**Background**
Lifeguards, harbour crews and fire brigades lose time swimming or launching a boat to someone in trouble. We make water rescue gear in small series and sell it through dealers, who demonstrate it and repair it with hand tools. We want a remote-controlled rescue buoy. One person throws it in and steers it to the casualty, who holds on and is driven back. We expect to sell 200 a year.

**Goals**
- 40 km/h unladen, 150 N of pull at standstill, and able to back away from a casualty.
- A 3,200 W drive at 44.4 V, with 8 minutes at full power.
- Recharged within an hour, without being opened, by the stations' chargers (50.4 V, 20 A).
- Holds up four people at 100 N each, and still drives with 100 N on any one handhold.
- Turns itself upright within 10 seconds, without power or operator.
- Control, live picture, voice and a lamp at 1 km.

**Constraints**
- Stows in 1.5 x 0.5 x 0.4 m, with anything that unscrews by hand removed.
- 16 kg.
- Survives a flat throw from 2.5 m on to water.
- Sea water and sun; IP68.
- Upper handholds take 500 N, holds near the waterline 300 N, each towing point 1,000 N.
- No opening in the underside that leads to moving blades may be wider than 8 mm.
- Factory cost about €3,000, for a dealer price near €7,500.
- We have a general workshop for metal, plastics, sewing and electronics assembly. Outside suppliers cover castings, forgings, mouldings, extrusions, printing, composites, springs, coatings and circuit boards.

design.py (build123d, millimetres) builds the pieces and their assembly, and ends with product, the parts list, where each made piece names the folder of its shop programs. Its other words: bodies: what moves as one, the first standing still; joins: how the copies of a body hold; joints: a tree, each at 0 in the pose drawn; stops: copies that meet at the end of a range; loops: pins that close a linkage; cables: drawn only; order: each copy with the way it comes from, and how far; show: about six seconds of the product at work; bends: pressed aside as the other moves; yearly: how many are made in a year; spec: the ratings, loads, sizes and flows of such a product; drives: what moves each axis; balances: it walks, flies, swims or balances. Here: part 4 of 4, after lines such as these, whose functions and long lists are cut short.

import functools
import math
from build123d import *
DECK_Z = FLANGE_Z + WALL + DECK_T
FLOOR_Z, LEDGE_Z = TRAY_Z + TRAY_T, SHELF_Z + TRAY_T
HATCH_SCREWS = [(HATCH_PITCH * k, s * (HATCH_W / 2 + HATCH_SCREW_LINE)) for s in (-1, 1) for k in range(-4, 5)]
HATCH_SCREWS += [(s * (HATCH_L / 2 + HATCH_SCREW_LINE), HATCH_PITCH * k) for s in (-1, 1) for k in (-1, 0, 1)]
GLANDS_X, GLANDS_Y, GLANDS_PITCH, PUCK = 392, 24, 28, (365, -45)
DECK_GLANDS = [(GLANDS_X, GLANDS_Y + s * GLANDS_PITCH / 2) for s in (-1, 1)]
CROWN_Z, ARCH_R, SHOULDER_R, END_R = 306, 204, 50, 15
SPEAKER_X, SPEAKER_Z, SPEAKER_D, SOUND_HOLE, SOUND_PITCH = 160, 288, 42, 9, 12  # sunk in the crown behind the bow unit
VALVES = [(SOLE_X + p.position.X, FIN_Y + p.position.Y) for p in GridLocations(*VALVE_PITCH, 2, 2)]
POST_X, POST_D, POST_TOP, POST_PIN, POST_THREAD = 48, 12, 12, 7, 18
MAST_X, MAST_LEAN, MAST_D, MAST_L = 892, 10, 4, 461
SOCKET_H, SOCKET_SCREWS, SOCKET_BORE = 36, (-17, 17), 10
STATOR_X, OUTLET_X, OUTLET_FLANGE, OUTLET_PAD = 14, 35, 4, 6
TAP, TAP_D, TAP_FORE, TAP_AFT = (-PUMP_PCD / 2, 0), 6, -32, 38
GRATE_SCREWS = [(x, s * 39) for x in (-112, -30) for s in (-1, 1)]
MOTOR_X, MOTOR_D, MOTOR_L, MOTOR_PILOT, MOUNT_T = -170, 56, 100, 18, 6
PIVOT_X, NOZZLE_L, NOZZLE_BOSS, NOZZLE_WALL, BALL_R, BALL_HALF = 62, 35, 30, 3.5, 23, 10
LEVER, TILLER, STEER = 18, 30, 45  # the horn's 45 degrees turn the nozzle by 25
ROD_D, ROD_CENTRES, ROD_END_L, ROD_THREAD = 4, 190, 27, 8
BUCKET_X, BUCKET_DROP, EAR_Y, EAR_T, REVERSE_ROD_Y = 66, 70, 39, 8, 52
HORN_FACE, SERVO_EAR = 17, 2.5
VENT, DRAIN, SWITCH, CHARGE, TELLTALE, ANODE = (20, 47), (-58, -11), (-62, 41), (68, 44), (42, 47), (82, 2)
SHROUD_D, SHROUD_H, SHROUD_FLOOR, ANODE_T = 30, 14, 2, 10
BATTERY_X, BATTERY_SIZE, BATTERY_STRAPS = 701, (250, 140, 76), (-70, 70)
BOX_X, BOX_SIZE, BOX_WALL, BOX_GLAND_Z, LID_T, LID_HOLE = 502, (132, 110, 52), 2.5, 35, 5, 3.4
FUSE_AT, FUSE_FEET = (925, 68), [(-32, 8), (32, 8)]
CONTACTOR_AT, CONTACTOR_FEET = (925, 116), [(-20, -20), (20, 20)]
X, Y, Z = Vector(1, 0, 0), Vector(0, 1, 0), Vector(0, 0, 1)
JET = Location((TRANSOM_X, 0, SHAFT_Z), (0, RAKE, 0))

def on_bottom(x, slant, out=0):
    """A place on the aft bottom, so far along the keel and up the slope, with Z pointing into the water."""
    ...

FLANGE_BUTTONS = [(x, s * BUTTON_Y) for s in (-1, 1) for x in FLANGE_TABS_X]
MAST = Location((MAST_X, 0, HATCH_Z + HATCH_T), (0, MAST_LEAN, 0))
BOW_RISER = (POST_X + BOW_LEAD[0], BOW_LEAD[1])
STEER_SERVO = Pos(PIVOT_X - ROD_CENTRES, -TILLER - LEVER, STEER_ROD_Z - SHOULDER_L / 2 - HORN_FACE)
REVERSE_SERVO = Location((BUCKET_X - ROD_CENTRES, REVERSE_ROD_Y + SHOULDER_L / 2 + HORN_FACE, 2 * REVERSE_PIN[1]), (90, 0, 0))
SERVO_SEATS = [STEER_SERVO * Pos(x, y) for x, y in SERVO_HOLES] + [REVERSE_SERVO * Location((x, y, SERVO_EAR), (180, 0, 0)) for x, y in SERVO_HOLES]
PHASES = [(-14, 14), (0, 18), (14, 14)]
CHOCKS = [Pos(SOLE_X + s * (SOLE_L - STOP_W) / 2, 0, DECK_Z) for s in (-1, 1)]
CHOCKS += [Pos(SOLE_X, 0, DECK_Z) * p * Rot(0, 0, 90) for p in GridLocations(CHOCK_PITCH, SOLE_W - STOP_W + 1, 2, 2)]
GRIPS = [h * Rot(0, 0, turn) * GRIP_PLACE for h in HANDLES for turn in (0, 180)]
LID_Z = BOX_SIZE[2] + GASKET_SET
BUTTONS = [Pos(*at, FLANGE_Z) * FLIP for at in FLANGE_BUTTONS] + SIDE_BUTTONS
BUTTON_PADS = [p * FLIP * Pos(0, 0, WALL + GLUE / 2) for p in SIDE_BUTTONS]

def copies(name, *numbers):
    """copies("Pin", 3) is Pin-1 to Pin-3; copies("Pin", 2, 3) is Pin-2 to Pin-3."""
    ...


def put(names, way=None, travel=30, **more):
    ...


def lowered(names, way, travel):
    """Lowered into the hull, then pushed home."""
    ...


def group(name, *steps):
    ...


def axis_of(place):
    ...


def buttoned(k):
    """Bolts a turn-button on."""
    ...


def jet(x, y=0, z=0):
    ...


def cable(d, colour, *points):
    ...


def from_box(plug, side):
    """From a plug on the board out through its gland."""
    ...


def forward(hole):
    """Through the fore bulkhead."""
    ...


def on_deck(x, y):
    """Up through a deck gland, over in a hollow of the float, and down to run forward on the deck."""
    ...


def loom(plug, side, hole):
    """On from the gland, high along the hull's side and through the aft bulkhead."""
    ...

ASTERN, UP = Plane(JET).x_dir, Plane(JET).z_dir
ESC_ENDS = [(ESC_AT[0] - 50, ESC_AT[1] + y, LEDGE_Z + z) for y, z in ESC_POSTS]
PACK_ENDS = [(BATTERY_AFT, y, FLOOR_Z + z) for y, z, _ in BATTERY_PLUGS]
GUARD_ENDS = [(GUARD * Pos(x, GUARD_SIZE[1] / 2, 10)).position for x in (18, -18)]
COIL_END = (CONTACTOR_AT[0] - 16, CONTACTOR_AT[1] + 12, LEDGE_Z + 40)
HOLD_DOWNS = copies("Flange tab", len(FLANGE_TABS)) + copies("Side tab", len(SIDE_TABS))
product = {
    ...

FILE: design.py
    # Rails
    #   44.4 V, 105 A peak: battery, 125 A fuse, 150 A contactor, 130 A speed controller, motor; 10 mm2 leads, 8 mm2 phases
    #   44.4 V, 3 A: battery's auxiliary socket, J10, fuse F1, main switch on J3, the board's two converters
    #   Precharge, 1.5 A peak: main switch, Q4 (by U4 and Q3, off at rest), resettable fuse F2, D4, wirewound R6, the third core of J9's lead, the contactor's load side.
    #     U4 reads that side by R8 and R9: it closes the contactor only above nine tenths of the pack's voltage, opens Q4 after 0.4 s in any case,
    #     and reports welded contacts if that side is live at switch-on. F2 cuts the current if Q4 stays on into a short
    #   50.4 V, 20 A: charge socket, charge guard, battery. The guard's diode keeps the socket's pins dead, and its fuse guards the lead
    #   12 V, 2 A (U1): radio J2, contactor's coil J9 (by Q1, with D3), amplifier U5 and speaker J7
    #   12 V, 0.15 A: camera and lamp J6 (lamp by Q2), behind R7 and resettable fuse F3, so that a short at the bow leaves the rail standing
    #   6.8 V, 5 A (U2, rated 10 A): steering servo J4, reverse servo J8
    #   3.3 V, 0.2 A (U3): controller U4, navigation unit J1, throttle signal J5
    # Plugs, all JST: J1 PH 4, J2 XH 6, J3 VH 2, J5 PH 2, J6 XH 4, J7 PH 3, J9 PH 5, J10 XH 2; only the servos' J4 and J8, XH 3 with one pin-out, are alike
    # The motor has no brake or encoder. The main switch is the stop: it drops the contactor and both servos.
    "cables": [
        cable(6.5, "red", (PACK_ENDS[0], X), ((FUSE_AT[0] - 35, FUSE_AT[1] - 5, LEDGE_Z + 15), X)),
        cable(6.5, "red", ((FUSE_AT[0] + 35, FUSE_AT[1] - 5, LEDGE_Z + 15), X), ((988, 89.5, 123.5), (0, 0.93, 0.37)), ((CONTACTOR_AT[0] + 28, CONTACTOR_AT[1], LEDGE_Z + 36), -X)),
        cable(6.5, "red", ((CONTACTOR_AT[0] - 28, CONTACTOR_AT[1], LEDGE_Z + 36), -X), ((864, 83, 138), -Y), ((862, 0, 132), -Y), ((862, -54, 136), -Y), (ESC_ENDS[3], X)),
        cable(6.5, "black", (PACK_ENDS[1], X), ((863, -85, 124), -Y), (ESC_ENDS[4], X)),
        *[cable(5.5, colour, (end, -X), ((end[0] - bow, end[1] + bow, 109), Y), (jet(MOTOR_X - MOTOR_L - 5, *at), X))
          for colour, end, at, bow in zip(("blue", "yellow", "red"), ESC_ENDS[2::-1], PHASES, (33, 41, 49))],
        cable(6, "black", (PACK_ENDS[2], X), ((851, 30, 141), Y), (GUARD_ENDS[0], -Z)),
        cable(6, "black", (GUARD_ENDS[1], Z), ((885, 92, 153), X), ((990, 80, 156), X), (jet(-22, *CHARGE), ASTERN)),
        # The anode's bond to the duct; the wear ring and the stator touch the duct and each other on bare faces
        cable(2.5, "green", (jet(ANODE_T - 25, *ANODE), -ASTERN), (jet(-70, 90, 14), -ASTERN), ((JET * SERVO_SEATS[6] * Pos(0, 0, SERVO_EAR + 3)).position, -Y)),
        cable(3, "grey", *from_box(0, -1), *forward(0), ((*PUCK, 150), Z), ((*PUCK, DECK_Z - 5), Z)),
        cable(3, "grey", *from_box(1, -1), ((BOX_X - 20, -91, FLOOR_Z + 51), Z), *[((BOX_X - 20, y, FLOOR_Z + 67), Y) for y in (-75, -27)]),
        cable(3, "red", *loom(2, -1, 2), ((1000, -140, 148), X), (jet(-32, *SWITCH), ASTERN)),
        cable(3, "orange", *loom(3, -1, 1), ((990, -130, 142), X), ((1040, -75, 115), Y), ((JET * STEER_SERVO * Pos(10, -10, -7)).position, Y)),
        cable(3, "white", *loom(4, -1, 0), ((925, -120, 150), X), ((939, -120, LEDGE_Z + 36), -Z)),
        cable(3, "black", *from_box(0, 1), *forward(1), *on_deck(*DECK_GLANDS[0]),
              # A bight on the foredeck lets the bow unit rise until its plug is in the hand
              ((290, 70, 170), -X), ((200, -70, 170), -X), ((BOW_RISER[0] + 60, BOW_RISER[1], 170), -X),
              ((BOW_RISER[0] + 16, BOW_RISER[1], 170), -X), ((*BOW_RISER, 186), Z), ((*BOW_RISER, CROWN_Z - 32), Z)),
        cable(2, "black", ((*BOW_RISER, CROWN_Z + 8), Z), ((POST_X - 11.5, 3, CROWN_Z + 35), -X)),
        cable(1.2, "red", ((POST_X - 11.5, -3, CROWN_Z + 31), X), ((POST_X - 5.5, -3, CROWN_Z + 25), -Z), ((POST_X - 11.5, -3, CROWN_Z + 19), -X), ((POST_X - 14.5, -3, CROWN_Z + 19), -X)),
        cable(4, "grey", *from_box(1, 1), *forward(2), *on_deck(*DECK_GLANDS[1]),
              # The speaker's two-core lead has a bight too, and is unplugged before the float comes off
              ((280, 125, 170), -X), ((SPEAKER_X + 45, 20, 170), (-0.7, -0.7, 0)), ((SPEAKER_X + 16, 0, 170), -X), ((SPEAKER_X, 0, 186), Z), ((SPEAKER_X, 0, SPEAKER_Z - 32), Z)),
        cable(3, "orange", *loom(2, 1, 1), ((995, 140, 142), X), ((JET * REVERSE_SERVO * Pos(10, 0, -27)).position, -Y)),
        cable(3, "black", *loom(3, 1, 0), (COIL_END, X)),
        cable(1.5, "red", (COIL_END, (-0.8, 0.6, 0)), ((CONTACTOR_AT[0] - 26, CONTACTOR_AT[1] + 4.5, LEDGE_Z + 36), -Y)),
        cable(3, "red", *from_box(4, 1), ((565, 104, FLOOR_Z + 40), X), ((BATTERY_X - 105, BATTERY_SIZE[1] / 2 + 6, FLOOR_Z + 45), -Y)),
        # The aerial's lead lies in bights, so that the hatch lifts 200 before it is unplugged
        cable(2.8, "black", ((BOX_X + 49, 0, FLOOR_Z + LID_Z + LID_T + 10), X), ((590, 0, 153), X), ((660, -90, 153), X), ((740, 90, 153), X), ((810, -50, 153), X),
              ((MAST_X - 18, 0, 153), X), (MAST.position - axis_of(MAST) * 5, axis_of(MAST)), ((MAST * Pos(0, 0, SOCKET_H - 20)).position, axis_of(MAST))),
    ],
    "order": [
        put("Hull-1"), put("Fore bulkhead-1", Z, 170), put(copies("Stringer", 2), Z, 150), put("Aft bulkhead-1", Z, 170),
        group("shaft line", put("Bearing housing-1"), put("Housing O-ring-1", ASTERN), put("Shaft seal-2", -ASTERN, 40), put("Shaft seal-1", -ASTERN, 40),
              group("shaft", put("Shaft-1"), put("Shaft clip-1", -Y, 15), put(["Bearing inner-2", "Bearing outer-2"], -ASTERN, 40), put(["Bearing inner-1", "Bearing outer-1"], -ASTERN, 40)),
              put("@shaft", -ASTERN, 165), put("Bearing cap-1", -ASTERN)),
        group("motor", put(["Motor stator-1", "Motor rotor-1"]),
              group("jacket", put("Water jacket-1"), put("Jacket O-ring-1", -ASTERN), put("Jacket O-ring-2", ASTERN), put(copies("Nipple", 2), UP)), put("@jacket", -ASTERN, 100),
              group("mount", put("Motor mount-1"), put(copies("Dowel", 2), ASTERN)), put("@mount", ASTERN, 40), put(copies("Motor screw", 4), ASTERN)),
        group("drive", put("Intake duct-1"),
              put(["Servo-1", "Servo horn-1"], UP, 60), put(copies("Servo screw", 4), UP), put(["Servo-2", "Servo horn-2"], UP, 60), put(copies("Servo screw", 5, 8), Y)),
        put("@drive", UP, 170), put(["Sole bedding-1", "Flange bedding-1"], in_place="poured"),
        put("Grate-1", -Z), *[put(f"Grate screw-{k}", axis_of(on_bottom(*at))) for k, at in enumerate(GRATE_SCREWS, 1)],
        lowered("@shaft line", -ASTERN, 160), put(copies("Cap screw", 3), -ASTERN), lowered("Shaft spacer-1", -ASTERN, 20),
        lowered([*copies("Coupling", 2), "Coupling spider-1"], -ASTERN, 25),
        lowered("@motor", -ASTERN, 18), put(copies("Mount screw", 4), -ASTERN), put(copies("Set screw", 2), UP),
        put(copies("Rod guide", 2) + ["Water outlet-1", "Switch shroud-1", "Anode-1"], ASTERN, 40), put(copies("Doubler", 2), -ASTERN), put(copies("Backing plate", 2), -ASTERN),
        put(copies("Cleat", 2) + copies("Tow eye", 2) + ["Vent-1", "Drain plug-1", "Main switch-1", "Charge socket-1"], ASTERN, 50),
        put(copies("Cleat screw", 4) + ["Anode screw-1"], ASTERN, 40), put(copies("Cleat washer", 4) + copies("Tow washer", 2) + ["Anode washer-1"], -ASTERN),
        put(copies("Cleat nut", 4) + copies("Tow nut", 2) + copies("Transom nut", 2) + copies("Panel nut", 2) + ["Anode nut-1"], -ASTERN, 35),
        *[step for k, place in enumerate(BUTTON_PADS, 1) for step in (put(f"Button pad-{k}", axis_of(place)), *buttoned(len(FLANGE_BUTTONS) + k))],
        group("ring", put("Wear ring-1"), put("Pump O-ring-1", -ASTERN)), put("@ring", ASTERN, 60), put("Tap tube-1", ASTERN, 80),
        put("Impeller-1", ASTERN, 50), put("Impeller nut-1", ASTERN),
        group("stator", put("Pump stator-1"), put("Tail bush-1", -ASTERN)), put("@stator", ASTERN, 40),
        group("outlet", put("Outlet-1"), put("Pivot bush-1", path=[list(UP * -5.2), list(ASTERN * 30)]), put("Pivot bush-2", path=[list(UP * 5.2), list(ASTERN * 30)]),
              put("Ear insert-1", -Y), put("Ear insert-2", Y)),
        put("@outlet", ASTERN, 40), put(copies("Pump sleeve", 4), ASTERN, 50), put(copies("Pump washer", 4), ASTERN, 40), put(copies("Pump screw", 4), ASTERN, 95),
        group("nozzle", put("Nozzle-1"), put(["Pivot insert-1", "Lever insert-1"], UP), put("Pivot insert-2", -UP)),
        put("@nozzle", ASTERN, 40), put("Pivot screw-1", UP), put("Pivot screw-2", -UP),
        put(copies("Bellows", 2), -ASTERN, 10),
        put(copies("Pushrod", 2), ASTERN, 180), put(["Lock nut-2", "Lock nut-4"], ASTERN, ROD_THREAD + 4),
        *[put([f"{name}-1", f"{name}-3"], path=[list(ASTERN * -(ROD_THREAD + off)), [0, -5, 0], [0, 0, 100]]) for name, off in (("Lock nut", 4), ("Rod end", 1))],
        put(["Rod end-2", "Rod end-4"], ASTERN, ROD_THREAD + 1),
        put(["Rod pin-1", "Rod pin-3"], UP), put("Rod pin-2", -Y),
        group("bucket", put("Bucket-1"), put("Pivot bush-3", Y, 15), put("Pivot bush-4", -Y, 15), put("Lever insert-2", Y)),
        put("@bucket", ASTERN, 50), put("Pivot screw-3", -Y), put(["Pivot screw-4", "Rod pin-4"], Y),
        group("floor", put("Tray-1"), put(copies("Foot insert", 4) + copies("Battery stop", 2), Z)), put("@floor", Z, 120),
        put(["Port shelf-1", "Starboard shelf-1"], Z, 90), put(copies("Foot insert", 5, 12), Z),
        group("control", put("Control box-1"), put(copies("Board insert", 6) + copies("Lid insert", 6), Z, 60), put("Control board-1", Z, 60), put(copies("Board screw", 6), Z, 60),
              put(copies("Box gland", 5), -Y), put(copies("Box gland", 6, 10), Y), put(copies("Gland nut", 5), Y, 10), put(copies("Gland nut", 6, 10), -Y, 10),
              put("Box gasket-1", Z)),
        put("@control", Z, 120), put(["Speed controller-1", "Fuse-1", "Contactor-1"], Z, 90), put(copies("Foot screw", 12), Z, 100),
        *[put(f"{name} hose-1", in_place="threaded") for name in ("Feed", "Link", "Drain")], put(copies("Hose clip", 6), in_place="opened"),
        lowered("Charge guard-1", -X, 5), put("Battery-1", Z, 120), put(copies("Battery strap", 2), in_place="tied"),
        group("deck", put("Deck-1"), put("Coaming-1", Z), put(copies("Hatch insert", len(HATCH_SCREWS)) + copies("Float chock", len(CHOCKS)), Z), put("Hatch stop-1", Z), put("Bow foam-1", -Z),
              put(copies("Deck gland", 2) + ["Navigation unit-1"], Z), put(copies("Deck nut", 3), -Z)),
        put("@deck", Z, 120), put("Post washer-2", Z), put("Bow post-1", Z), put("Post washer-1", -Z), put("Post screw-1", -Z),
        *[step for k in range(len(FLANGE_BUTTONS)) for step in buttoned(k + 1)],
        # Each lead is threaded through its glands, its contacts are pushed into their plug, and the box is shut through the hatchway
        put("Box lid-1", path=[[0, 0, 30], [10, 0, 0], [0, 0, 100]]), put(copies("Lid washer", 6), Z), put(copies("Lid screw", 6), Z), put("Radio-1", Z, 70),
        group("hatch", put("Mast socket-1"), put(copies("Socket insert", 2), -Z), put("Aerial jack-1", axis_of(MAST)), put("Hatch-1", -Z), put(copies("Socket screw", 2), -Z)),
        put("Hatch gasket-1", Z), put("@hatch", Z), put(copies("Hatch washer", len(HATCH_SCREWS)), Z), put(copies("Hatch screw", len(HATCH_SCREWS)), Z),
        group("tank floor", put("Tank floor-1"), put(copies("Valve seat", len(VALVES)) + copies("Valve disc", len(VALVES)), -Z)),
        group("float", put("Float core-1"), put("Tank wall-1", -Z, 125), put("Float fill-1", in_place="poured"), put("@tank floor", -Z), put("Float sole-1", -Z)), put("@float", Z, 170),
        group("speaker", put("Speaker-1"), put("Speaker plug-1", -Z)), put("@speaker", Z, 60),
        group("cover", put("Cover panel-1"), put("Cover end-1", -X), put("Cover end-2", X), put("Rope band-1", -Y), put("Rope band-2", Y),
              put(copies("Eyelet patch", 4), Y), put(copies("Eyelet patch", 5, 8), -Y), put("Skirt-1", -Y), put("Skirt-2", Y), put("Skirt hem-1", -Y), put("Skirt hem-2", Y),
              put(copies("Eyelet", 4), -Y), put(copies("Eyelet", 5, 8), Y), put(copies("Under strap", 3), Z, 120), put(copies("Over strap", 3), Z, 120),
              # Each grip is moulded round its web, and each ring is threaded on its tab before that is sewn down
              *[group(f"grip {k}", put(f"Grip web-{k}"), put(f"Grip-{k}", axis_of(place))) for k, place in enumerate(GRIPS, 1)],
              *[put(f"@grip {k}", axis_of(place), 60) for k, place in enumerate(GRIPS, 1)],
              put(copies("Ring tab", 2) + ["Bow tab-1", "Crown tab-1"], Z), put(copies("Ring", 3), Z), put(copies("Fore rope", 2) + copies("Aft rope", 2), in_place="threaded")),
        # The tabs come sewn in the cover, and are folded under the flange and buttoned
        put("@cover", Z, 240), put("Drawstring-1", in_place="tied"), put(HOLD_DOWNS, in_place="tied"), put(copies("Tab eyelet", len(BUTTONS)), in_place="tied"),
        group("bow unit", put("Bow bezel-1"), put(copies("Window", 2), X), put(["Lamp-1", "Camera-1"], X), put("Bow gasket-1", X),
              group("bow housing", put("Bow housing-1"), put(copies("Bezel insert", 2), -X), put("Cheek insert-1", -Y), put("Cheek insert-2", Y), put("Bow socket-1", -Z)),
              put("@bow housing", X), put(copies("Bezel screw", 2), -X), put("Cheek washer-1", -Y), put("Cheek washer-2", Y),
              put("Cheek screw-1", -Y), put("Cheek screw-2", Y), put("Bow plug-1", -Z)),
        put("@bow unit", Z, 50), put("Bow screw-1", -Y), put("Bow screw-2", Y),
        # The flag is glued on flat and falls into its fold
        put("Mast-1", axis_of(MAST), 130), put("Flag sleeve-1", axis_of(MAST), 130), put("Flag-1", in_place="tied"),
    ],
    "show": [{"light": True, "seconds": 0.5}, {"move": {"impeller": 720}, "seconds": 1, "steady": True},
             {"move": {"impeller": 1440, "steering": STEER}, "seconds": 1}, {"move": {"impeller": 2520, "steering": -STEER}, "seconds": 1.5},
             {"move": {"impeller": 2880, "steering": 0}, "seconds": 0.5}, {"move": {"impeller": 3600, "reverse": BUCKET_DROP}, "seconds": 1},
             {"move": {"impeller": 4320, "reverse": 0}, "seconds": 1}],
    "spec": {"grams": 16000, "volts": 44.4, "watts": 3200, "ip": 68,
             "loads": [{"on": "Tow eye-1", "newtons": 1000, "way": [1, 0, 0]}, {"on": "Outlet-1", "newtons": 570, "way": list(ASTERN)},
                       {"on": "Grip-3", "newtons": 500, "way": [0, -0.6, 0.8]}, {"on": "Fore rope-1", "newtons": 300, "way": [0, -1, 0]},
                       {"on": "Turn button-5", "newtons": 250, "way": [0, 0, 1]}],
             "flows": [{"of": "water", "bar": 1.5, "in": jet(-75, 0, -48), "out": jet(PIVOT_X + NOZZLE_L - 3), "bore": 5},
                       {"of": "water", "bar": 1, "in": jet(OUTLET_X, *TAP), "out": jet(0, *TELLTALE), "bore": 2.5}]},
}
